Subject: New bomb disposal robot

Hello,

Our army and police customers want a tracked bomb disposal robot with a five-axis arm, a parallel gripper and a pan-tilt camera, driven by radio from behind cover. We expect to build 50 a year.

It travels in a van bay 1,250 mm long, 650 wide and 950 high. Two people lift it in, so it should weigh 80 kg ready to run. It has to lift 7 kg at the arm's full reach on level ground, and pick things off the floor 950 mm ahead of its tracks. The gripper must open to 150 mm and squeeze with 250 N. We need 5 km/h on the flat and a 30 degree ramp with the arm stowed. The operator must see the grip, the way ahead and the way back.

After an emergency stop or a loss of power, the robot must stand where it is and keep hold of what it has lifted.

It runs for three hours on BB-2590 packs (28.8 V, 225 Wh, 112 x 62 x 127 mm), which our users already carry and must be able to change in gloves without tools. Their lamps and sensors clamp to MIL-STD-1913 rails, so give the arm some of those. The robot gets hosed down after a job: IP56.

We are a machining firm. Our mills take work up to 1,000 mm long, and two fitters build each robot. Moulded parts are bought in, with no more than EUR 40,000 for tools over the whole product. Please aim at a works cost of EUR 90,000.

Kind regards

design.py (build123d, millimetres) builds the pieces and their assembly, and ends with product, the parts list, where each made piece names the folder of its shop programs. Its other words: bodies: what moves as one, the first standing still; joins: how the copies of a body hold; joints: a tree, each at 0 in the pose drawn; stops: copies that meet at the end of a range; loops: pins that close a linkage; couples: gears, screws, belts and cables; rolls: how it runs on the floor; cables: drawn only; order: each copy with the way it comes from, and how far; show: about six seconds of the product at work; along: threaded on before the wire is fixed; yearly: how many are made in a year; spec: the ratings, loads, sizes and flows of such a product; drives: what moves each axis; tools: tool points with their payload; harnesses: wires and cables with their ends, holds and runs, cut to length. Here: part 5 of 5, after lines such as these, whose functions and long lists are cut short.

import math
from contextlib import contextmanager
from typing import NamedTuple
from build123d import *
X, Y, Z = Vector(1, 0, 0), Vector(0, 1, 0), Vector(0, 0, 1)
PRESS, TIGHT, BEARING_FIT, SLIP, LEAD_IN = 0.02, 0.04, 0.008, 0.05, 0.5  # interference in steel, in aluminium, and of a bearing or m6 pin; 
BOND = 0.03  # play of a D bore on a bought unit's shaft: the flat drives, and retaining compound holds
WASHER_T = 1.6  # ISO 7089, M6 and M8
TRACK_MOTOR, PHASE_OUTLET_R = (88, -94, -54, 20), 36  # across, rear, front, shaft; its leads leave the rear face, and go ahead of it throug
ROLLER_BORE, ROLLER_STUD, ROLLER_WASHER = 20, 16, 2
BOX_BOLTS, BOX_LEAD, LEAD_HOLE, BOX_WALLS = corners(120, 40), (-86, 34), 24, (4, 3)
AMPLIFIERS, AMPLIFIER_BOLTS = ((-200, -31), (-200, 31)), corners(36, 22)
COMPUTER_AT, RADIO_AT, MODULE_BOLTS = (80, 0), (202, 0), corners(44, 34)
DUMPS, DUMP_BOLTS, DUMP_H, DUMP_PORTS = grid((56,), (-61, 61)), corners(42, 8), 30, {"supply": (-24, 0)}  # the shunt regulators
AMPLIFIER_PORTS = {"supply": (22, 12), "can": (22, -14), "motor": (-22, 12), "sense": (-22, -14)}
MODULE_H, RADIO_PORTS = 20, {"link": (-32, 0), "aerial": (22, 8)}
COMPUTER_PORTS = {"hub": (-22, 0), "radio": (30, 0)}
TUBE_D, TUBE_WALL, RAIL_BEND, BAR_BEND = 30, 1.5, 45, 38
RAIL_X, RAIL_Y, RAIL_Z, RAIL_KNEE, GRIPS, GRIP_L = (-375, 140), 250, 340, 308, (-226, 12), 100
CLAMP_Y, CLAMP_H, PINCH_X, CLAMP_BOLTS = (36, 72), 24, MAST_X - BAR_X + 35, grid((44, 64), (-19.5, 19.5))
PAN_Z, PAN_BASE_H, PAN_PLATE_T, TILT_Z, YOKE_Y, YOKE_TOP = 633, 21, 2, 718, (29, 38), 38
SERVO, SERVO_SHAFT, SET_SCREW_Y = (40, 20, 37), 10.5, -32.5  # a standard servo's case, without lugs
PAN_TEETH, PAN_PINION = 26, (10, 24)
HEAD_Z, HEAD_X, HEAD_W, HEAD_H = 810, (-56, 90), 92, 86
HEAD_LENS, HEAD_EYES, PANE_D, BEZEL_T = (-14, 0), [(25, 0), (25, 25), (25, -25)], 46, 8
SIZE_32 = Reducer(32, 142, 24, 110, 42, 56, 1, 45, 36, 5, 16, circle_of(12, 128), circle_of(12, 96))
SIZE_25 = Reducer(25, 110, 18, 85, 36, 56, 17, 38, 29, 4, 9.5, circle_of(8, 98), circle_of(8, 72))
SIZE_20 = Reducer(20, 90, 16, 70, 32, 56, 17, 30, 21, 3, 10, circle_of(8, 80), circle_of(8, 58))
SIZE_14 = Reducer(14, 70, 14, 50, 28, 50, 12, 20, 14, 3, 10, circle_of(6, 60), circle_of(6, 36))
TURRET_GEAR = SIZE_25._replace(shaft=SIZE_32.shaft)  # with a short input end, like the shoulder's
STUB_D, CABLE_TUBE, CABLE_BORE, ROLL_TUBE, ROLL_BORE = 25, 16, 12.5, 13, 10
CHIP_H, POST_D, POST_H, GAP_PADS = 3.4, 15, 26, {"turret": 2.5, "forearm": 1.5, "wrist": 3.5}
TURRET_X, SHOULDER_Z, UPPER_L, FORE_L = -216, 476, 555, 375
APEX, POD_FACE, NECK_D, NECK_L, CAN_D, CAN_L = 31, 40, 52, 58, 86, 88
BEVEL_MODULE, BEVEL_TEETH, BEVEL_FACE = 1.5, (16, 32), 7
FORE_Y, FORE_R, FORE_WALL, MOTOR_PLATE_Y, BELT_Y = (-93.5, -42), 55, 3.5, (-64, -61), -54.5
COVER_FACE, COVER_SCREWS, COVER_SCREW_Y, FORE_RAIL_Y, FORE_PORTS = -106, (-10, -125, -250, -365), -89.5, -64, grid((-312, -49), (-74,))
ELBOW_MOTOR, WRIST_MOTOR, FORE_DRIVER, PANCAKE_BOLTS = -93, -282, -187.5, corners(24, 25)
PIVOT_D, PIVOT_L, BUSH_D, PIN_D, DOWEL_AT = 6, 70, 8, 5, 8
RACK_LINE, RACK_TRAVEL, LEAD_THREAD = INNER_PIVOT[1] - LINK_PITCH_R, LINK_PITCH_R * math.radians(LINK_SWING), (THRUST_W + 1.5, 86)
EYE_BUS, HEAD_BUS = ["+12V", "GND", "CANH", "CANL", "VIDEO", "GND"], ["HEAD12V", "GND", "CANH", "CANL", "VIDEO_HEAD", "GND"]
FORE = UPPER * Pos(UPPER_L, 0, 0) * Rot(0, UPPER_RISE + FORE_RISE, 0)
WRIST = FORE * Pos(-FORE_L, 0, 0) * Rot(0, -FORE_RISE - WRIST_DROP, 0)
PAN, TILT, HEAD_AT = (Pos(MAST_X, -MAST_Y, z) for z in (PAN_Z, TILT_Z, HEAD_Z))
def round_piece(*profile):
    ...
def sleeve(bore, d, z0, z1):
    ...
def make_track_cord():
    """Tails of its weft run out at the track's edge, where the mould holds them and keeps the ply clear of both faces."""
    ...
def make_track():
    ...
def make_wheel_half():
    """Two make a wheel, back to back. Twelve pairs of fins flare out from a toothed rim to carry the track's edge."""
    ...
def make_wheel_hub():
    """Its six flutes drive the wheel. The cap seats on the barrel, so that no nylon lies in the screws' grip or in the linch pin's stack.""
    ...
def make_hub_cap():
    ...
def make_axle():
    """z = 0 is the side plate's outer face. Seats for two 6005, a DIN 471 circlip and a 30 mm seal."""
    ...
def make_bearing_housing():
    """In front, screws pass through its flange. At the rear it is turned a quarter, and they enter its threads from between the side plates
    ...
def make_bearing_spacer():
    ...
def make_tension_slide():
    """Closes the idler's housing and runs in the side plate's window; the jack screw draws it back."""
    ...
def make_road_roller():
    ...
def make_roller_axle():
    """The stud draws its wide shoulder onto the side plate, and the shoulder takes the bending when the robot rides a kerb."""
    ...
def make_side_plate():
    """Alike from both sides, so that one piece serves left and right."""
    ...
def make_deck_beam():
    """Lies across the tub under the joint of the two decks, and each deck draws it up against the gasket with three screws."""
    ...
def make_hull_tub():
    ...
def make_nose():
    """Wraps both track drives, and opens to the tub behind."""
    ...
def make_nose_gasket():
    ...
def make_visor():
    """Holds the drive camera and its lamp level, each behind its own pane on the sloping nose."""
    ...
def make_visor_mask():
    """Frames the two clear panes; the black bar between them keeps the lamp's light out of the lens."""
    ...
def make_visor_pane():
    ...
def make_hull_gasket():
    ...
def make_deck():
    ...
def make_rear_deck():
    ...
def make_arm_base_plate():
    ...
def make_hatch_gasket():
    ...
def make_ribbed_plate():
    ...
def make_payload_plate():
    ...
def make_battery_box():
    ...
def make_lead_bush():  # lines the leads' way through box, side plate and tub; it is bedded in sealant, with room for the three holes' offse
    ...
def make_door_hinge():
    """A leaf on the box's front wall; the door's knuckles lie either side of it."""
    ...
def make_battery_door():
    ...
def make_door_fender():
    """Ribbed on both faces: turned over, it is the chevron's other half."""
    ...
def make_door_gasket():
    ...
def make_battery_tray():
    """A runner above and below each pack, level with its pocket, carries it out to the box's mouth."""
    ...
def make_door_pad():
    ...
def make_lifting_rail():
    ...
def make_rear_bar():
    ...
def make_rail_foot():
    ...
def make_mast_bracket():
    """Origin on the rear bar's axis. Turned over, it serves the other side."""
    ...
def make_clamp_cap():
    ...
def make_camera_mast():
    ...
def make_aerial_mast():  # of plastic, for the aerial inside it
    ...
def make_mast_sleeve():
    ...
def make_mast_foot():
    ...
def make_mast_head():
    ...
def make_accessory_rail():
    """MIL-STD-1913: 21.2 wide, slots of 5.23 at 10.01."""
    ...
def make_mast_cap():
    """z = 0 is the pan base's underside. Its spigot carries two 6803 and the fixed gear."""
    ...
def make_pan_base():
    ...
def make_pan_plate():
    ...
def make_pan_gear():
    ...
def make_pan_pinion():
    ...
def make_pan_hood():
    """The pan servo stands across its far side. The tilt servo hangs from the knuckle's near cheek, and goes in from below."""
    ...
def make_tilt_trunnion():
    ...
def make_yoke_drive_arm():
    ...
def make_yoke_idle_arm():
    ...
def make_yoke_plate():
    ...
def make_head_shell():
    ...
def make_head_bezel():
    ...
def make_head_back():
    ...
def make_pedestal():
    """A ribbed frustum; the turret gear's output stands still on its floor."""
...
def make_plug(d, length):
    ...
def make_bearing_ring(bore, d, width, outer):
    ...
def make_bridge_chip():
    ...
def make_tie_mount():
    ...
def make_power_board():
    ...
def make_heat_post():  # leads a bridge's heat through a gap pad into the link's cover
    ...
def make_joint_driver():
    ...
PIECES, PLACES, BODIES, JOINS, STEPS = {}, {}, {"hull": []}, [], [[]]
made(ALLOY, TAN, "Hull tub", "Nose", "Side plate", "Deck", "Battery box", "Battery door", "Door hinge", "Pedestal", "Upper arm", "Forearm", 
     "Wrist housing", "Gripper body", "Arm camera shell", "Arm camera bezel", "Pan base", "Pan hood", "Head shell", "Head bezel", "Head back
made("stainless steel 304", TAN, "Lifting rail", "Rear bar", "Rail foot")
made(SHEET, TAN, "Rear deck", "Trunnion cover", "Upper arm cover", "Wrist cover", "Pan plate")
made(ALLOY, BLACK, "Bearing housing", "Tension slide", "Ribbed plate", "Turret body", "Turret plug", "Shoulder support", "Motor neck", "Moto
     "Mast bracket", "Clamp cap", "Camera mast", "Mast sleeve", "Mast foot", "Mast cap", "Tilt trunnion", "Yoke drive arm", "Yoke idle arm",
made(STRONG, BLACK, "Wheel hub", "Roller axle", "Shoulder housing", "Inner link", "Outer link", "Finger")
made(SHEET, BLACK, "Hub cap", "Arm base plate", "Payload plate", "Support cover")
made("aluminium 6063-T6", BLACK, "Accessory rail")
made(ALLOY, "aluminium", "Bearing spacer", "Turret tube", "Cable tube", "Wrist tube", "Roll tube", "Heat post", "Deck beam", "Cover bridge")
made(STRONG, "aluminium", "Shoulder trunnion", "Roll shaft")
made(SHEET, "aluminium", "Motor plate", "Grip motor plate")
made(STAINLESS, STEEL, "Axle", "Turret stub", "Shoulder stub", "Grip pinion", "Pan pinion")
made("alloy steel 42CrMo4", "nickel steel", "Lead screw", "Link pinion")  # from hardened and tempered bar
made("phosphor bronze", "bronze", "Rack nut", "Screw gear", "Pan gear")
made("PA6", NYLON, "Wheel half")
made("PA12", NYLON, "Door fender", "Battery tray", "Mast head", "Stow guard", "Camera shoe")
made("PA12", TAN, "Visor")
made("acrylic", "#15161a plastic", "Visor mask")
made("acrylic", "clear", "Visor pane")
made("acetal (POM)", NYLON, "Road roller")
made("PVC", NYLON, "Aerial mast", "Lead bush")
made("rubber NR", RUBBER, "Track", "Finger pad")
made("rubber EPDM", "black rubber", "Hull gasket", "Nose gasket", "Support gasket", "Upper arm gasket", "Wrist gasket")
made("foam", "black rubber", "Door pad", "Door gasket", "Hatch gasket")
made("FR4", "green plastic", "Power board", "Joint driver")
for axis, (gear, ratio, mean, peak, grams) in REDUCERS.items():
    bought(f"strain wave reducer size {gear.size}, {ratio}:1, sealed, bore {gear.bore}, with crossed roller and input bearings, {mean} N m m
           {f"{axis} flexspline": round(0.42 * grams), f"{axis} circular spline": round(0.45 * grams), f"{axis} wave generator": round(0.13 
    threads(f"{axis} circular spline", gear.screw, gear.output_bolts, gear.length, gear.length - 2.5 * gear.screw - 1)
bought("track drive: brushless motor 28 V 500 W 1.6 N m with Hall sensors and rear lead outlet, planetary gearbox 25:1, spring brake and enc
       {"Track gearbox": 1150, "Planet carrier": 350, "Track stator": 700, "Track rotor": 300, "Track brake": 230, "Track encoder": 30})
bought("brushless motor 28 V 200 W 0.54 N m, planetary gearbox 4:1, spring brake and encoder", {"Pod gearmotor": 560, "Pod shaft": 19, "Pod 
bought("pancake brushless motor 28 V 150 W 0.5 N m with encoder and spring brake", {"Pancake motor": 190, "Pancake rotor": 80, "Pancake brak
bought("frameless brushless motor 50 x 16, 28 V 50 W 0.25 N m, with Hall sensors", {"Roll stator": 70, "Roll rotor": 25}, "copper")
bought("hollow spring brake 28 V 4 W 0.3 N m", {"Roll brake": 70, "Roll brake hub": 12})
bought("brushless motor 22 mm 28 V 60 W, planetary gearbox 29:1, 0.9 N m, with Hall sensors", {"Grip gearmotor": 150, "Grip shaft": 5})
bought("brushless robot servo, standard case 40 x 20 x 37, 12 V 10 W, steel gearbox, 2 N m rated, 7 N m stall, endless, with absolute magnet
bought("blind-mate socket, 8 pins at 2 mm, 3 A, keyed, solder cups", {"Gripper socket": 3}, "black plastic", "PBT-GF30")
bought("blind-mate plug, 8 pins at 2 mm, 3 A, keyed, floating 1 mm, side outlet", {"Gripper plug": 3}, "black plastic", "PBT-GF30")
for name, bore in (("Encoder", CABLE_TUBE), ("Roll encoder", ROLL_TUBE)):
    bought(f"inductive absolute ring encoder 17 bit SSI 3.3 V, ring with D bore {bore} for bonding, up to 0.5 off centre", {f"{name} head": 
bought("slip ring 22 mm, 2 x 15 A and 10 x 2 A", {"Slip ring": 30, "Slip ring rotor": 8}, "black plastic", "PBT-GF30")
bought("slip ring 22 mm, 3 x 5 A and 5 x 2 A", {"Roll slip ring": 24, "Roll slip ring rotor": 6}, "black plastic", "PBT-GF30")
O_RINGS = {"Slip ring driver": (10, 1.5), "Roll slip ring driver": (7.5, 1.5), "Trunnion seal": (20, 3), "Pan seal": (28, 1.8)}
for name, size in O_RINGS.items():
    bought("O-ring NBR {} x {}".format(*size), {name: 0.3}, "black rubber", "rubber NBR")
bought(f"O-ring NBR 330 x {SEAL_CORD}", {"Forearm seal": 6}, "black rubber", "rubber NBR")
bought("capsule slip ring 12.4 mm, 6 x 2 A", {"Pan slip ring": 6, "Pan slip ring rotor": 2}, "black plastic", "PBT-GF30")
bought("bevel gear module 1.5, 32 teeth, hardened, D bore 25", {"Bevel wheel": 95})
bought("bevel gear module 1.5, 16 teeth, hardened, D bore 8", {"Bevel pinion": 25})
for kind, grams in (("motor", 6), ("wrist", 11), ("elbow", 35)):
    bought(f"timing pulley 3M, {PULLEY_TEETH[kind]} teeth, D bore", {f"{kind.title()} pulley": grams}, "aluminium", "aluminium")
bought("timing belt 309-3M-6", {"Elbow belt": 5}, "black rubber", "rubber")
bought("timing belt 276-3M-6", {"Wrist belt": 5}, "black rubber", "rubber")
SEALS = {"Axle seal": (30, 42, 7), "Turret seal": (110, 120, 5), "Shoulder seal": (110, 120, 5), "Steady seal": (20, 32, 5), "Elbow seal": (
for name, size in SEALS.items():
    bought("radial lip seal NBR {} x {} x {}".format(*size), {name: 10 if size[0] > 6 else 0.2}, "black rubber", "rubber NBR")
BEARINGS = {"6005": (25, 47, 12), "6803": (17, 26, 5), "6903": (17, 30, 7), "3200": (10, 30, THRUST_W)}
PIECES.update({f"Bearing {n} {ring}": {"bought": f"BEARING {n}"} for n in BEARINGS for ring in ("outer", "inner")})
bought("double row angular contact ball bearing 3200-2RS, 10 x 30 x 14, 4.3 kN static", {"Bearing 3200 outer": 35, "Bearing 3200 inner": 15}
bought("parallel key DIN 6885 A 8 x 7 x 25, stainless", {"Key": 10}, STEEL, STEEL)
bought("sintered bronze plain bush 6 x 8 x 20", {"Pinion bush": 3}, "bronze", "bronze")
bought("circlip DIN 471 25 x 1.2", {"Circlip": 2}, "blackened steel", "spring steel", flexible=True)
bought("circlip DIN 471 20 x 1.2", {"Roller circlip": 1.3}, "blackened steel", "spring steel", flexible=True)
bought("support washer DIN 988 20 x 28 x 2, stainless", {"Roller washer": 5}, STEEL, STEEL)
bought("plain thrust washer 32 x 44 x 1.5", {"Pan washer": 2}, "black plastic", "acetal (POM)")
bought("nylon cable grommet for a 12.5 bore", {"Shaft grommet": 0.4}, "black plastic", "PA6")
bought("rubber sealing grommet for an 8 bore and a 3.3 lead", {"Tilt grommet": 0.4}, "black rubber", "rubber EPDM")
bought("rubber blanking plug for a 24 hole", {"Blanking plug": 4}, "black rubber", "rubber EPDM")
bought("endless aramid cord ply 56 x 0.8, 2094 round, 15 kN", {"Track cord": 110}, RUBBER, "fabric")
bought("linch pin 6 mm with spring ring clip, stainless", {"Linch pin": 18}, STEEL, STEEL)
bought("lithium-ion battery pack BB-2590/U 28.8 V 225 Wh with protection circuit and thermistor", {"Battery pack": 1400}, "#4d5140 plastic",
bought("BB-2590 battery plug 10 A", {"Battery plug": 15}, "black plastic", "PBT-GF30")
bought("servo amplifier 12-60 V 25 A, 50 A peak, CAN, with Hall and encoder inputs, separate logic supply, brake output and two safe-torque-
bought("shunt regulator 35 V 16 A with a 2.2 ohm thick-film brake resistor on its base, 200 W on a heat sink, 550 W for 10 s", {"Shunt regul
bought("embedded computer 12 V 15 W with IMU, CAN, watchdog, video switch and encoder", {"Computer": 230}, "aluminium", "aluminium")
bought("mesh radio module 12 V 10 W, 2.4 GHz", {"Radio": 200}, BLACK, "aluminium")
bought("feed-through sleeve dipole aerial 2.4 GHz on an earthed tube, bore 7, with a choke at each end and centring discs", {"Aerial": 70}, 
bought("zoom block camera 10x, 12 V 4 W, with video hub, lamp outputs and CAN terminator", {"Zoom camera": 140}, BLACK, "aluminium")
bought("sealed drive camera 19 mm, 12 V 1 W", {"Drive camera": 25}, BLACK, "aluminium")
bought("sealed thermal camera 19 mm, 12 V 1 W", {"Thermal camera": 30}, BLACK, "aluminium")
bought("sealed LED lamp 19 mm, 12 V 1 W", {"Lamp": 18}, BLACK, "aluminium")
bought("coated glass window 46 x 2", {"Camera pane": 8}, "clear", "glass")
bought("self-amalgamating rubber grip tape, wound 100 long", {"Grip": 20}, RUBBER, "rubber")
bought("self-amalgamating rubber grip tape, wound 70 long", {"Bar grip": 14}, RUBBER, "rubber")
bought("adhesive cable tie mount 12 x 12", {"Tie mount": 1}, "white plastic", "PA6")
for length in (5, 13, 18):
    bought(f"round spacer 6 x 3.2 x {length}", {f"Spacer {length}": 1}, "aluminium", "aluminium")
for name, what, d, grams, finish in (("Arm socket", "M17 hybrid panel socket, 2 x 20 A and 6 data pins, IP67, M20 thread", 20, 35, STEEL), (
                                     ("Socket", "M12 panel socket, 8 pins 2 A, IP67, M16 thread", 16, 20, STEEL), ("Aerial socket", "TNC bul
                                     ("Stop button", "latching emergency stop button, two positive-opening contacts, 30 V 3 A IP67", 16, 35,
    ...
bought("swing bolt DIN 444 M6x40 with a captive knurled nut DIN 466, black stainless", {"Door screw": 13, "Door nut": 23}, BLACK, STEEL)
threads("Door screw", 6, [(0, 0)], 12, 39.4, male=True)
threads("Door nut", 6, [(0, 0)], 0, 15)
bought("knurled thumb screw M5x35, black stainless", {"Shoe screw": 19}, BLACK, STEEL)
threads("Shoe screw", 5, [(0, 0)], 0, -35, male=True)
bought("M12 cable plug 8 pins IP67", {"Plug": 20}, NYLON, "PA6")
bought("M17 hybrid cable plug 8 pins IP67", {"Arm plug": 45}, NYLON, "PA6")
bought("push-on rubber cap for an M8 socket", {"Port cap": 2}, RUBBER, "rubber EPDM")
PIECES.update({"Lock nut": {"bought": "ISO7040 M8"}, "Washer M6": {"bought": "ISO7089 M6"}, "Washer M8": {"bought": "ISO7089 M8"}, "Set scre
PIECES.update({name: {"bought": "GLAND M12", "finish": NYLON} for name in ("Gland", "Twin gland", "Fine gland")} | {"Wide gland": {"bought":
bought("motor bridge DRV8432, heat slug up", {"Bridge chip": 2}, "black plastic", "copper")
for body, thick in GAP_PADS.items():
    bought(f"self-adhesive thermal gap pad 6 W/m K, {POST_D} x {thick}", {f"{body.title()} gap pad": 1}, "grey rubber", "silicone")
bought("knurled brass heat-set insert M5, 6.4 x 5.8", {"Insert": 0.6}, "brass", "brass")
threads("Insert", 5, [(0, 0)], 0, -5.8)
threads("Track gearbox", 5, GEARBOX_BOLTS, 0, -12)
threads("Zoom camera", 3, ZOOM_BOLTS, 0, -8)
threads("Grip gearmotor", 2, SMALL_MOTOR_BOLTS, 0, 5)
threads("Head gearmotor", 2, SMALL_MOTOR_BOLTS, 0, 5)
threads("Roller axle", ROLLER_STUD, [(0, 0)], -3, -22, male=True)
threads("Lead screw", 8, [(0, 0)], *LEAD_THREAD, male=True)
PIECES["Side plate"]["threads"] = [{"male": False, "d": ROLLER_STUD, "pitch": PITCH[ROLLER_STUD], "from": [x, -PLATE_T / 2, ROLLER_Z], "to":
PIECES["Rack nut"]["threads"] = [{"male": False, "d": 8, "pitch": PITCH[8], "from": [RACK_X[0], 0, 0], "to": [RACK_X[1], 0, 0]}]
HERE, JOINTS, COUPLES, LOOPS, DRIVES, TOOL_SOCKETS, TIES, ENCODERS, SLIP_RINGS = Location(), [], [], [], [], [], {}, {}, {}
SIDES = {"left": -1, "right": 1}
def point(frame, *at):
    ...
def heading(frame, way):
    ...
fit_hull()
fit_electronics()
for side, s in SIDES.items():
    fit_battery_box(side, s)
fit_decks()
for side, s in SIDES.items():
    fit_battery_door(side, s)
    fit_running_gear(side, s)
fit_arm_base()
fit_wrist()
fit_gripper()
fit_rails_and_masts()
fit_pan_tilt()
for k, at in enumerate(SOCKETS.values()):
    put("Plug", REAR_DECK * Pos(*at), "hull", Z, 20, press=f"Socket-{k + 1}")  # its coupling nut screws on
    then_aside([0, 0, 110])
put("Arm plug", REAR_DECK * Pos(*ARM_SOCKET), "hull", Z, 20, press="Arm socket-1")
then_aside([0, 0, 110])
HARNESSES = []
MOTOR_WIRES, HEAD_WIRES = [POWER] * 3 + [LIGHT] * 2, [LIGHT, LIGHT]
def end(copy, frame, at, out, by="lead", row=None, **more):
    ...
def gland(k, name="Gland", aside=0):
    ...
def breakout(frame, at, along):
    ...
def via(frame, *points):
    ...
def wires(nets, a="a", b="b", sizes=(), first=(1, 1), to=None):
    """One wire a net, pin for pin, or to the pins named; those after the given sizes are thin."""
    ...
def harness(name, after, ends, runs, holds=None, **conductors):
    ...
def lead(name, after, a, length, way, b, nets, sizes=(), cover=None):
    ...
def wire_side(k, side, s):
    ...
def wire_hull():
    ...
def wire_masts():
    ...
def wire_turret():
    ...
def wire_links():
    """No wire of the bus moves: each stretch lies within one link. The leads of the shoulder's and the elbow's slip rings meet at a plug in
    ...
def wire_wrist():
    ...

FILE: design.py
def wire_head():
    zoom, bus = HEAD_AT * Pos(HEAD_X[0], HEAD_LENS[0], 0), HEAD_BUS[:4]
    harness("head", "@head optics", {"ring": end("Pan slip ring rotor-1", PAN, (0, 0, 25), Z, pitch=0.9), "pan": end("Head gearmotor-1", PAN, (-13, PAN_PINION[1] - SERVO[1] / 2, 48), -Y, "solder", X, pitch=1.8, after="Head gearmotor-1"),
                                     "tilt": end("Head gearmotor-2", TILT, (0, -16, SERVO[1] / 2 - SERVO[0]), -Z, "solder", X, after="Head gearmotor-2"), "zoom": end("Zoom camera-2", zoom, (66, 0, 0), X, "JST GH 6", Y, fitted_in_place=True)},
            [["ring", 16, "fork"], ["fork", 24, "pan"], ["fork", 21, "tilt"],
             ["fork", 80, *via(TILT, (14, 0, -33), (15, 8, -17), (8, 17, -7), (0, 27, 0)), "grommet"],
             {"via": ["grommet", 165, *via(TILT, (5, 62, 8), (25, 88, 45), (42, 88, 74)), "gland"], "cover": "shrink"}, ["gland", 130, "zoom"]],  # glue-lined, so that grommet and gland seal on it
            {"fork": breakout(PAN, (0, -3, 40), Z), "grommet": {"by": "Tilt grommet-1", **breakout(TILT, (0, YOKE_Y[1] - 2, 0), Y)}, "gland": gland(1, "Fine gland")},
            wires=[w for a, b in (("ring", "pan"), ("pan", "tilt"), ("tilt", "zoom")) for w in wires(bus, a, b, HEAD_WIRES)] + wires(HEAD_BUS[4:], "ring", "zoom", first=(5, 5)))
    for copy, (y, z), length, nets, free in (("Thermal camera-1", HEAD_EYES[0], 30, ["HEAD12V", "GND", "THERMAL", "GND"], 38), *((f"Lamp-{k + 1}", HEAD_EYES[k], 22, ["LAMP", "GND"], 50) for k in (1, 2))):
        lead(copy.lower(), "Lamp-3", end(copy, HEAD_AT, (HEAD_X[0] - BEZEL_T + length, y, -z), X), free, [], end("Zoom camera-2", zoom, (52, 21, -z / 2), Y, f"JST GH {len(nets)}", X, keyed="by its lead's length"), nets, HEAD_WIRES)


for k, (side, s) in enumerate(SIDES.items()):
    wire_side(k, side, s)
wire_hull()
wire_turret()
wire_links()
wire_wrist()
wire_head()
wire_masts()


def copies(name, piece):
    return [place * piece for place in PLACES[name]]


if __name__ == "__main__":
    assembly = Compound(children=[
        *copies("Hull tub", make_hull_tub()),  # Hull tub
        *copies("Nose gasket", make_nose_gasket()),  # Nose gasket
        *copies("Nose", make_nose()),  # Nose
        *copies("Side plate", make_side_plate()),  # Side plate
        *copies("Bearing housing", make_bearing_housing()),  # Bearing housing
        *copies("Bearing spacer", make_bearing_spacer()),  # Bearing spacer
        *copies("Axle", make_axle()),  # Axle
        *copies("Tension slide", make_tension_slide()),  # Tension slide
        *copies("Visor", make_visor()),  # Visor
        *copies("Visor mask", make_visor_mask()),  # Visor mask
        *copies("Visor pane", make_visor_pane()),  # Visor pane
        *copies("Power board", make_power_board()),  # Power board
        *copies("Battery box", make_battery_box()),  # Battery box
        *copies("Lead bush", make_lead_bush()),  # Lead bush
        *copies("Battery tray", make_battery_tray()),  # Battery tray
        *copies("Door hinge", make_door_hinge()),  # Door hinge
        *copies("Hull gasket", make_hull_gasket()),  # Hull gasket
        *copies("Rear deck", make_rear_deck()),  # Rear deck
        *copies("Deck beam", make_deck_beam()),  # Deck beam
        *copies("Deck", make_deck()),  # Deck
        *copies("Hatch gasket", make_hatch_gasket()),  # Hatch gasket
        *copies("Ribbed plate", make_ribbed_plate()),  # Ribbed plate
        *copies("Payload plate", make_payload_plate()),  # Payload plate
        *copies("Arm base plate", make_arm_base_plate()),  # Arm base plate
        *copies("Battery door", make_battery_door()),  # Battery door
        *copies("Door gasket", make_door_gasket()),  # Door gasket
        *copies("Door pad", make_door_pad()),  # Door pad
        *copies("Door fender", make_door_fender()),  # Door fender
        *copies("Roller axle", make_roller_axle()),  # Roller axle
        *copies("Road roller", make_road_roller()),  # Road roller
        *copies("Wheel hub", make_wheel_hub()),  # Wheel hub
        *copies("Wheel half", make_wheel_half()),  # Wheel half
        *copies("Hub cap", make_hub_cap()),  # Hub cap
        *copies("Track", make_track()),  # Track
        *copies("Shoulder housing", make_shoulder_housing()),  # Shoulder housing
        *copies("Motor neck", make_motor_neck()),  # Motor neck
        *copies("Motor can", make_motor_can()),  # Motor can
        *copies("Turret body", make_turret_body()),  # Turret body
        *copies("Turret tube", make_turret_tube()),  # Turret tube
        *copies("Forearm", make_forearm()),  # Forearm
        *copies("Motor plate", make_motor_plate()),  # Motor plate
        *copies("Joint driver", make_joint_driver()),  # Joint driver
        *copies("Upper arm", make_upper_arm()),  # Upper arm
        *copies("Cable tube", make_cable_tube()),  # Cable tube
        *copies("Wrist tube", make_wrist_tube()),  # Wrist tube
        *copies("Stow guard", make_stow_guard()),  # Stow guard
        *copies("Upper arm gasket", make_upper_arm_gasket()),  # Upper arm gasket
        *copies("Upper arm cover", make_upper_arm_cover()),  # Upper arm cover
        *copies("Trunnion cover", make_trunnion_cover()),  # Trunnion cover
        *copies("Cover bridge", make_cover_bridge()),  # Cover bridge
        *copies("Shoulder trunnion", make_shoulder_trunnion()),  # Shoulder trunnion
        *copies("Shoulder support", make_shoulder_support()),  # Shoulder support
        *copies("Pedestal", make_pedestal()),  # Pedestal
        *copies("Turret plug", make_turret_plug()),  # Turret plug
        *copies("Support gasket", make_support_gasket()),  # Support gasket
        *copies("Support cover", make_support_cover()),  # Support cover
        *copies("Wrist housing", make_wrist_housing()),  # Wrist housing
        *copies("Accessory rail", make_accessory_rail()),  # Accessory rail
        *copies("Wrist gasket", make_wrist_gasket()),  # Wrist gasket
        *copies("Wrist cover", make_wrist_cover()),  # Wrist cover
        *copies("Forearm cover", make_forearm_cover()),  # Forearm cover
        *copies("Roll collar", make_roll_collar()),  # Roll collar
        *copies("Roll tube", make_roll_tube()),  # Roll tube
        *copies("Roll shaft", make_roll_shaft()),  # Roll shaft
        *copies("Turret stub", make_turret_stub()),  # Turret stub
        *copies("Shoulder stub", make_shoulder_stub()),  # Shoulder stub
        *copies("Heat post", make_heat_post()),  # Heat post
        *copies("Arm camera bezel", make_arm_camera_bezel()),  # Arm camera bezel
        *copies("Arm camera shell", make_arm_camera_shell()),  # Arm camera shell
        *copies("Camera shoe", make_camera_shoe()),  # Camera shoe
        *copies("Gripper back", make_gripper_back()),  # Gripper back
        *copies("Gripper body", make_gripper_body()),  # Gripper body
        *copies("Lead screw", make_lead_screw()),  # Lead screw
        *copies("Grip motor plate", make_grip_motor_plate()),  # Grip motor plate
        *copies("Grip pinion", make_grip_pinion()),  # Grip pinion
        *copies("Screw gear", make_screw_gear()),  # Screw gear
        *copies("Rack nut", make_rack_nut()),  # Rack nut
        *copies("Inner link", make_inner_link()),  # Inner link
        *copies("Link pinion", make_link_pinion()),  # Link pinion
        *copies("Finger", make_finger()),  # Finger
        *copies("Outer link", make_outer_link()),  # Outer link
        *copies("Finger pad", make_finger_pad()),  # Finger pad
        *copies("Lifting rail", make_lifting_rail()),  # Lifting rail
        *copies("Rail foot", make_rail_foot()),  # Rail foot
        *copies("Rear bar", make_rear_bar()),  # Rear bar
        *copies("Mast bracket", make_mast_bracket()),  # Mast bracket
        *copies("Clamp cap", make_clamp_cap()),  # Clamp cap
        *copies("Camera mast", make_camera_mast()),  # Camera mast
        *copies("Mast foot", make_mast_foot()),  # Mast foot
        *copies("Aerial mast", make_aerial_mast()),  # Aerial mast
        *copies("Mast sleeve", make_mast_sleeve()),  # Mast sleeve
        *copies("Mast head", make_mast_head()),  # Mast head
        *copies("Mast cap", make_mast_cap()),  # Mast cap
        *copies("Pan base", make_pan_base()),  # Pan base
        *copies("Pan gear", make_pan_gear()),  # Pan gear
        *copies("Pan plate", make_pan_plate()),  # Pan plate
        *copies("Pan pinion", make_pan_pinion()),  # Pan pinion
        *copies("Pan hood", make_pan_hood()),  # Pan hood
        *copies("Tilt trunnion", make_tilt_trunnion()),  # Tilt trunnion

        *copies("Yoke drive arm", make_yoke_drive_arm()),  # Yoke drive arm
        *copies("Yoke idle arm", make_yoke_idle_arm()),  # Yoke idle arm
        *copies("Yoke plate", make_yoke_plate()),  # Yoke plate
        *copies("Head shell", make_head_shell()),  # Head shell
        *copies("Head bezel", make_head_bezel()),  # Head bezel
        *copies("Head back", make_head_back()),  # Head back
        *copies("Axle seal", make_lip_seal(*SEALS["Axle seal"])),  # Axle seal
        *copies("Bearing 6005 outer", make_bearing_ring(*BEARINGS["6005"], outer=True)),  # Bearing 6005 outer
        *copies("Bearing 6005 inner", make_bearing_ring(*BEARINGS["6005"], outer=False)),  # Bearing 6005 inner
        *copies("Circlip", make_circlip(23.9)),  # Circlip
        *copies("Key", make_key()),  # Key
        *copies("Track gearbox", make_track_gearbox()),  # Track gearbox
        *copies("Planet carrier", make_planet_carrier()),  # Planet carrier
        *copies("Track stator", make_motor_stator(*TRACK_MOTOR)),  # Track stator
        *copies("Track rotor", make_motor_rotor(*TRACK_MOTOR, (-118, -42))),  # Track rotor
        *copies("Track brake", sleeve(20.1, 56, -110, -94)),  # Track brake
        *copies("Track encoder", sleeve(20.1, 40, -119, -110)),  # Track encoder
        *copies("Lock nut", make_lock_nut()),  # Lock nut
        *copies("Washer M6", sleeve(6.4, 12, 0, WASHER_T)),  # Washer M6
        *copies("Washer M8", sleeve(8.4, 16, 0, WASHER_T)),  # Washer M8
        *copies("Shunt regulator", make_module(DUMP_BOLTS, DUMP_H, DUMP_PORTS)),  # Shunt regulator
        *copies("Drive camera", make_bullet(22)),  # Drive camera
        *copies("Lamp", make_bullet(22)),  # Lamp
        *copies("Track amplifier", make_module(AMPLIFIER_BOLTS, MODULE_H, AMPLIFIER_PORTS)),  # Track amplifier
        *copies("Computer", make_module(MODULE_BOLTS, MODULE_H, COMPUTER_PORTS)),  # Computer
        *copies("Radio", make_module(MODULE_BOLTS, MODULE_H, RADIO_PORTS)),  # Radio
        *copies("Tie mount", make_tie_mount()),  # Tie mount
        *copies("Blanking plug", round_piece((0, 0), (LEAD_HOLE + 0.6, 0, 1), (LEAD_HOLE + 0.6, 4), (30, 4), (30, 6, 1), (0, 6))),  # Blanking plug
        *copies("Battery pack", make_battery_pack()),  # Battery pack
        *copies("Battery plug", round_piece((0, -8), (18, -8, LEAD_IN), (18, 0), (26, 0), (26, 8, 1), (0, 8))),  # Battery plug
        *copies("Socket", make_panel_part(16, 10, (12, 3), (12, 13), (0, 13))),  # Socket
        *copies("Aerial socket", make_panel_part(12, 12, (9.6, 3), (9.6, 14), (0, 14))),  # Aerial socket
        *copies("Main switch", make_panel_part(16, 18, (16, 7), (28, 7), (28, 24, 4), (0, 24))),  # Main switch
        *copies("Stop button", make_panel_part(16, 18, (16, 12), (30, 12), (30, 21, 3), (0, 21))),  # Stop button
        *copies("Breather", make_panel_part(12, 8, (12, 7, 1), (0, 7))),  # Breather
        *copies("Rear camera", make_rear_camera()),  # Rear camera
        *copies("Door screw", make_door_screw()),  # Door screw
        *copies("Door nut", make_door_nut()),  # Door nut
        *copies("Roller washer", sleeve(ROLLER_BORE, 28, 0, ROLLER_WASHER)),  # Roller washer
        *copies("Roller circlip", make_circlip(19)),  # Roller circlip
        *copies("Linch pin", make_linch_pin()),  # Linch pin
        *copies("Track cord", make_track_cord()),  # Track cord
        *copies("Shoulder flexspline", make_reducer_case(SIZE_32)),  # Shoulder flexspline
        *copies("Shoulder circular spline", make_reducer_output(SIZE_32)),  # Shoulder circular spline
        *copies("Shoulder wave generator", make_wave_generator(SIZE_32)),  # Shoulder wave generator
        *copies("Bevel wheel", make_bevel_gear(*BEVEL_TEETH[::-1], STUB_D + BOND, 36, APEX - 3)),  # Bevel wheel
        *copies("Pod gearmotor", make_pod_gearmotor()),  # Pod gearmotor
        *copies("Pod shaft", make_output_shaft(8, -100, 15, -50.1)),  # Pod shaft
        *copies("Pod brake", make_rod(50, 40, 56)),  # Pod brake
        *copies("Pod encoder", make_rod(36, 56, 64)),  # Pod encoder
        *copies("Bevel pinion", make_bevel_gear(*BEVEL_TEETH, 8 + BOND, 17, 34)),  # Bevel pinion
        *copies("Gland", make_gland(5)),  # Gland
        *copies("Turret flexspline", make_reducer_case(SIZE_25)),  # Turret flexspline
        *copies("Turret circular spline", make_reducer_output(SIZE_25)),  # Turret circular spline
        *copies("Turret wave generator", make_wave_generator(TURRET_GEAR)),  # Turret wave generator
        *copies("Elbow flexspline", make_reducer_case(SIZE_25)),  # Elbow flexspline
        *copies("Elbow circular spline", make_reducer_output(SIZE_25)),  # Elbow circular spline
        *copies("Elbow wave generator", make_wave_generator(SIZE_25, flat=True)),  # Elbow wave generator
        *copies("Elbow pulley", make_pulley("elbow", SIZE_25.shaft_d + BOND)),  # Elbow pulley
        *copies("Elbow belt", make_belt("elbow", -ELBOW_MOTOR)),  # Elbow belt
        *copies("Wrist flexspline", make_reducer_case(SIZE_20)),  # Wrist flexspline
        *copies("Wrist circular spline", make_reducer_output(SIZE_20)),  # Wrist circular spline
        *copies("Wrist wave generator", make_wave_generator(SIZE_20, flat=True)),  # Wrist wave generator
        *copies("Wrist pulley", make_pulley("wrist", SIZE_20.shaft_d + BOND)),  # Wrist pulley
        *copies("Wrist belt", make_belt("wrist", FORE_L + WRIST_MOTOR)),  # Wrist belt
        *copies("Pancake motor", make_pancake_motor()),  # Pancake motor
        *copies("Pancake rotor", make_motor_rotor(58, 0, 22, 6, (-14, 35), 9)),  # Pancake rotor
        *copies("Pancake brake", sleeve(6.1, 39, 22, 36)),  # Pancake brake
        *copies("Motor pulley", make_pulley("motor", 6 + BOND)),  # Motor pulley
        *copies("Encoder head", make_encoder_head()),  # Encoder head
        *copies("Encoder ring", make_encoder_ring(CABLE_TUBE)),  # Encoder ring
        *copies("Roll encoder head", make_encoder_head()),  # Roll encoder head
        *copies("Roll encoder ring", make_encoder_ring(ROLL_TUBE)),  # Roll encoder ring
        *copies("Spacer 5", sleeve(3.2, 6, 0, 5)),  # Spacer 5
        *copies("Bridge chip", make_bridge_chip()),  # Bridge chip
        *copies("Turret gap pad", make_rod(POST_D, 0, GAP_PADS["turret"])),  # Turret gap pad
        *copies("Forearm gap pad", make_rod(POST_D, 0, GAP_PADS["forearm"])),  # Forearm gap pad
        *copies("Wrist gap pad", make_rod(POST_D, 0, GAP_PADS["wrist"])),  # Wrist gap pad
        *copies("Shoulder seal", make_lip_seal(*SEALS["Shoulder seal"])),  # Shoulder seal
        *copies("Elbow seal", make_lip_seal(*SEALS["Elbow seal"])),  # Elbow seal
        *copies("Steady seal", make_lip_seal(*SEALS["Steady seal"])),  # Steady seal
        *copies("Forearm seal", make_forearm_seal()),  # Forearm seal
        *copies("Shaft grommet", make_grommet(10.5, CABLE_BORE)),  # Shaft grommet
        *copies("Bearing 6903 outer", make_bearing_ring(*BEARINGS["6903"], outer=True)),  # Bearing 6903 outer
        *copies("Bearing 6903 inner", make_bearing_ring(*BEARINGS["6903"], outer=False)),  # Bearing 6903 inner
        *copies("Spacer 18", sleeve(3.2, 6, 0, 18)),  # Spacer 18
        *copies("Turret seal", make_lip_seal(*SEALS["Turret seal"])),  # Turret seal
        *copies("Wide gland", make_wide_gland()),  # Wide gland
        *copies("Twin gland", make_gland(3.3, 2.6)),  # Twin gland
        *copies("Slip ring", make_slip_ring()),  # Slip ring
        *copies("Slip ring rotor", make_slip_ring_rotor(O_RINGS["Slip ring driver"][0])),  # Slip ring rotor
        *copies("Roll slip ring", make_slip_ring()),  # Roll slip ring
        *copies("Roll slip ring rotor", make_slip_ring_rotor(O_RINGS["Roll slip ring driver"][0])),  # Roll slip ring rotor
        *copies("Slip ring driver", make_o_ring(*O_RINGS["Slip ring driver"])),  # Slip ring driver
        *copies("Roll slip ring driver", make_o_ring(*O_RINGS["Roll slip ring driver"])),  # Roll slip ring driver
        *copies("Trunnion seal", make_o_ring(*O_RINGS["Trunnion seal"])),  # Trunnion seal
        *copies("Pan seal", make_o_ring(*O_RINGS["Pan seal"])),  # Pan seal
        *copies("Tilt seal", make_lip_seal(*SEALS["Tilt seal"])),  # Tilt seal
        *copies("Wrist seal", make_lip_seal(*SEALS["Wrist seal"])),  # Wrist seal
        *copies("Roll brake", sleeve(30.2, 46, -34, -22)),  # Roll brake
        *copies("Roll brake hub", make_keyed_ring(30, -33, -23)),  # Roll brake hub
        *copies("Roll stator", sleeve(32, 50, -20, -4)),  # Roll stator
        *copies("Roll rotor", make_keyed_ring(31.6, -19, -5)),  # Roll rotor
        *copies("Wrist roll flexspline", make_reducer_case(SIZE_14)),  # Wrist roll flexspline
        *copies("Wrist roll circular spline", make_reducer_output(SIZE_14)),  # Wrist roll circular spline
        *copies("Wrist roll wave generator", make_wave_generator(SIZE_14)),  # Wrist roll wave generator
        *copies("Spacer 13", sleeve(3.2, 6, 0, 13)),  # Spacer 13
        *copies("Tool socket", make_panel_part(12, 8, (10, 3), (10, 10), (0, 10))),  # Tool socket
        *copies("Port cap", round_piece((9.7, 3), (14, 3), (14, 12, 1.5), (0, 12), (0, 10), (9.7, 10))),  # Port cap
        *copies("Zoom camera", make_zoom_camera()),  # Zoom camera
        *copies("Camera pane", make_rod(PANE_D, 0, 2)),  # Camera pane
        *copies("Camera elbow", make_camera_elbow()),  # Camera elbow
        *copies("Insert", sleeve(5, 6.45, -5.8, 0)),  # Insert
        *copies("Shoe screw", make_thumb_screw(5, 35)),  # Shoe screw
        *copies("Plug", make_plug(12, 42)),  # Plug
        *copies("Arm plug", make_plug(17, 52)),  # Arm plug
        *copies("Arm socket", make_panel_part(20, 10, (17, 3), (17, 13), (0, 13))),  # Arm socket
        *copies("Bearing 3200 outer", make_bearing_ring(*BEARINGS["3200"], outer=True)),  # Bearing 3200 outer
        *copies("Bearing 3200 inner", make_bearing_ring(*BEARINGS["3200"], outer=False)),  # Bearing 3200 inner
        *copies("Grip gearmotor", make_small_gearmotor(64)),  # Grip gearmotor
        *copies("Grip shaft", make_output_shaft(6, -13, 8.5, 11.9)),  # Grip shaft
        *copies("Gripper socket", make_gripper_socket()),  # Gripper socket
        *copies("Gripper plug", make_gripper_plug()),  # Gripper plug
        *copies("Pinion bush", sleeve(PIVOT_D + SLIP, BUSH_D + TIGHT, 0, 20)),  # Pinion bush
        *copies("Grip", sleeve(TUBE_D + 0.05, TUBE_D + 4, -GRIP_L / 2, GRIP_L / 2)),  # Grip
        *copies("Bar grip", sleeve(TUBE_D + 0.05, TUBE_D + 4, 1 - CLAMP_Y[0], CLAMP_Y[0] - 1)),  # Bar grip
        *copies("Aerial", make_aerial()),  # Aerial
        *copies("Pan slip ring", round_piece((0, -1), (12.4, -1), (12.4, 19), (8.1, 19), (8.1, 5), (0, 5))),  # Pan slip ring
        *copies("Pan slip ring rotor", make_rod(8, 5.1, 25)),  # Pan slip ring rotor
        *copies("Pan washer", sleeve(32, 44, -1.5, 0)),  # Pan washer
        *copies("Bearing 6803 outer", make_bearing_ring(*BEARINGS["6803"], outer=True)),  # Bearing 6803 outer
        *copies("Bearing 6803 inner", make_bearing_ring(*BEARINGS["6803"], outer=False)),  # Bearing 6803 inner
        *copies("Head gearmotor", make_head_servo()),  # Head gearmotor
        *copies("Head shaft", make_output_shaft(6, -SERVO_SHAFT, 6, 11.9)),  # Head shaft
        *copies("Tilt grommet", make_grommet(3.3, 8, 0.7)),  # Tilt grommet
        *copies("Set screw", make_set_screw(4, 12)),  # Set screw
        *copies("Fine gland", make_gland(3.3)),  # Fine gland
        *copies("Thermal camera", make_bullet(30)),  # Thermal camera
        *copies("Button screw M3x8", make_button_screw(3, 8)),  # Button screw M3x8
        *copies("Button screw M3x10", make_button_screw(3, 10)),  # Button screw M3x10
        *copies("Button screw M4x10", make_button_screw(4, 10)),  # Button screw M4x10
        *copies("Button screw M4x12", make_button_screw(4, 12)),  # Button screw M4x12
        *copies("Button screw M6x20", make_button_screw(6, 20)),  # Button screw M6x20
        *copies("Cap screw M2x6", make_cap_screw(2, 6)),  # Cap screw M2x6
        *copies("Cap screw M3x6", make_cap_screw(3, 6)),  # Cap screw M3x6
        *copies("Cap screw M3x8", make_cap_screw(3, 8)),  # Cap screw M3x8
        *copies("Cap screw M3x10", make_cap_screw(3, 10)),  # Cap screw M3x10
        *copies("Cap screw M3x12", make_cap_screw(3, 12)),  # Cap screw M3x12
        *copies("Cap screw M3x14", make_cap_screw(3, 14)),  # Cap screw M3x14
        *copies("Cap screw M3x16", make_cap_screw(3, 16)),  # Cap screw M3x16
        *copies("Cap screw M3x20", make_cap_screw(3, 20)),  # Cap screw M3x20
        *copies("Cap screw M3x25", make_cap_screw(3, 25)),  # Cap screw M3x25
        *copies("Cap screw M3x30", make_cap_screw(3, 30)),  # Cap screw M3x30
        *copies("Cap screw M3x40", make_cap_screw(3, 40)),  # Cap screw M3x40
        *copies("Cap screw M4x10", make_cap_screw(4, 10)),  # Cap screw M4x10
        *copies("Cap screw M4x12", make_cap_screw(4, 12)),  # Cap screw M4x12
        *copies("Cap screw M4x16", make_cap_screw(4, 16)),  # Cap screw M4x16
        *copies("Cap screw M4x20", make_cap_screw(4, 20)),  # Cap screw M4x20
        *copies("Cap screw M4x60", make_cap_screw(4, 60)),  # Cap screw M4x60
        *copies("Cap screw M5x16", make_cap_screw(5, 16)),  # Cap screw M5x16
        *copies("Cap screw M5x25", make_cap_screw(5, 25)),  # Cap screw M5x25
        *copies("Cap screw M6x20", make_cap_screw(6, 20)),  # Cap screw M6x20
        *copies("Cap screw M6x40", make_cap_screw(6, 40)),  # Cap screw M6x40
        *copies("Cap screw M6x25", make_cap_screw(6, 25)),  # Cap screw M6x25
        *copies("Cap screw M6x35", make_cap_screw(6, 35)),  # Cap screw M6x35
        *copies("Cap screw M6x50", make_cap_screw(6, 50)),  # Cap screw M6x50
        *copies("Cap screw M8x16", make_cap_screw(8, 16)),  # Cap screw M8x16
        *copies("Cap screw M8x35", make_cap_screw(8, 35)),  # Cap screw M8x35
        *copies("Pin 4x32", make_rod(4 + BEARING_FIT, 0, 32, LEAD_IN)),  # Pin 4x32
        *copies("Pin 5x20", make_rod(5 + BEARING_FIT, 0, 20, LEAD_IN)),  # Pin 5x20
        *copies("Pin 5x55", make_rod(5 + BEARING_FIT, 0, 55, LEAD_IN)),  # Pin 5x55
        *copies("Pin 8x14", make_rod(8 + BEARING_FIT, 0, 14, LEAD_IN)),  # Pin 8x14
        *copies("Pin 6x20", make_rod(6 + BEARING_FIT, 0, 20, LEAD_IN)),  # Pin 6x20
        *copies("Pin 6x70", make_rod(6 + BEARING_FIT, 0, 70, LEAD_IN)),  # Pin 6x70
    ])


def in_tree_order(joints, body="hull"):
    return [k for j in joints if j["on"] == body for k in (j, *in_tree_order(joints, j["moves"]))]


product = {
    "name": "Tracked EOD robot with a five-axis arm",
    "yearly": 50,
    "pieces": PIECES, "bodies": BODIES, "joins": JOINS, "joints": in_tree_order(JOINTS), "couples": COUPLES, "loops": LOOPS, "drives": DRIVES, "order": STEPS[0], "harnesses": HARNESSES,
    # The lanyard of the rear tool socket's cap.
    "cables": [{"d": 1, "finish": "black rubber", "through": [["forearm", point(FORE * Pos(*FORE_PORTS[1], FORE_R), x, 0, z), heading(FORE, way)] for x, z, way in ((3, 12, Z), (21, 28, X), (38, 0, -Z))]}],
    "stops": [{"joint": "grip", "at": round(RACK_TRAVEL, 1), "between": ["Rack nut-1", "Pin 8x14-1"]}],
    "rolls": {"along": [-1, 0, 0], "wheels": [["left track", "Wheel half-2"], ["right track", "Wheel half-6"]]},
    # Stowed it tips at 43 degrees. With 7 kg at full reach it tips at 12 degrees to the side, and at 4.3 ahead, where 21 N m are left: that asks for level ground.
    # There the computer holds the tracks to a creep and the shoulder to 4 deg/s, so that a stop on the brakes alone brings 0.06 J, a twelfth of what overturns it.
    # On a slope it shortens the reach by its IMU: 7 kg reach 1080 on a ramp of 1:12 with the same 21 N m left, and on 10 degrees it lifts 4 kg at full reach.
    "tools": [{"on": "Gripper body-1", "at": point(WRIST, -500, 0, 0), "payload_kg": 7}],
    "spec": {"grams": 80000, "volts": 28.8, "run_hours": 3, "ip": 56},
    "show": [{"move": {"roll": 400, "pan": 30, "elbow": 50, "shoulder": 45}, "seconds": 1.5},
             {"move": {"turret": 25, "shoulder": 141, "elbow": 100, "wrist": -20, "grip": 23, "tilt": -25}, "seconds": 2},
             {"move": {"grip": 6}, "seconds": 0.7},
             {"move": {"shoulder": 80, "elbow": 85, "wrist": 0, "wrist roll": 180, "turret": -60, "pan": -45, "tilt": 10}, "seconds": 2}],
}
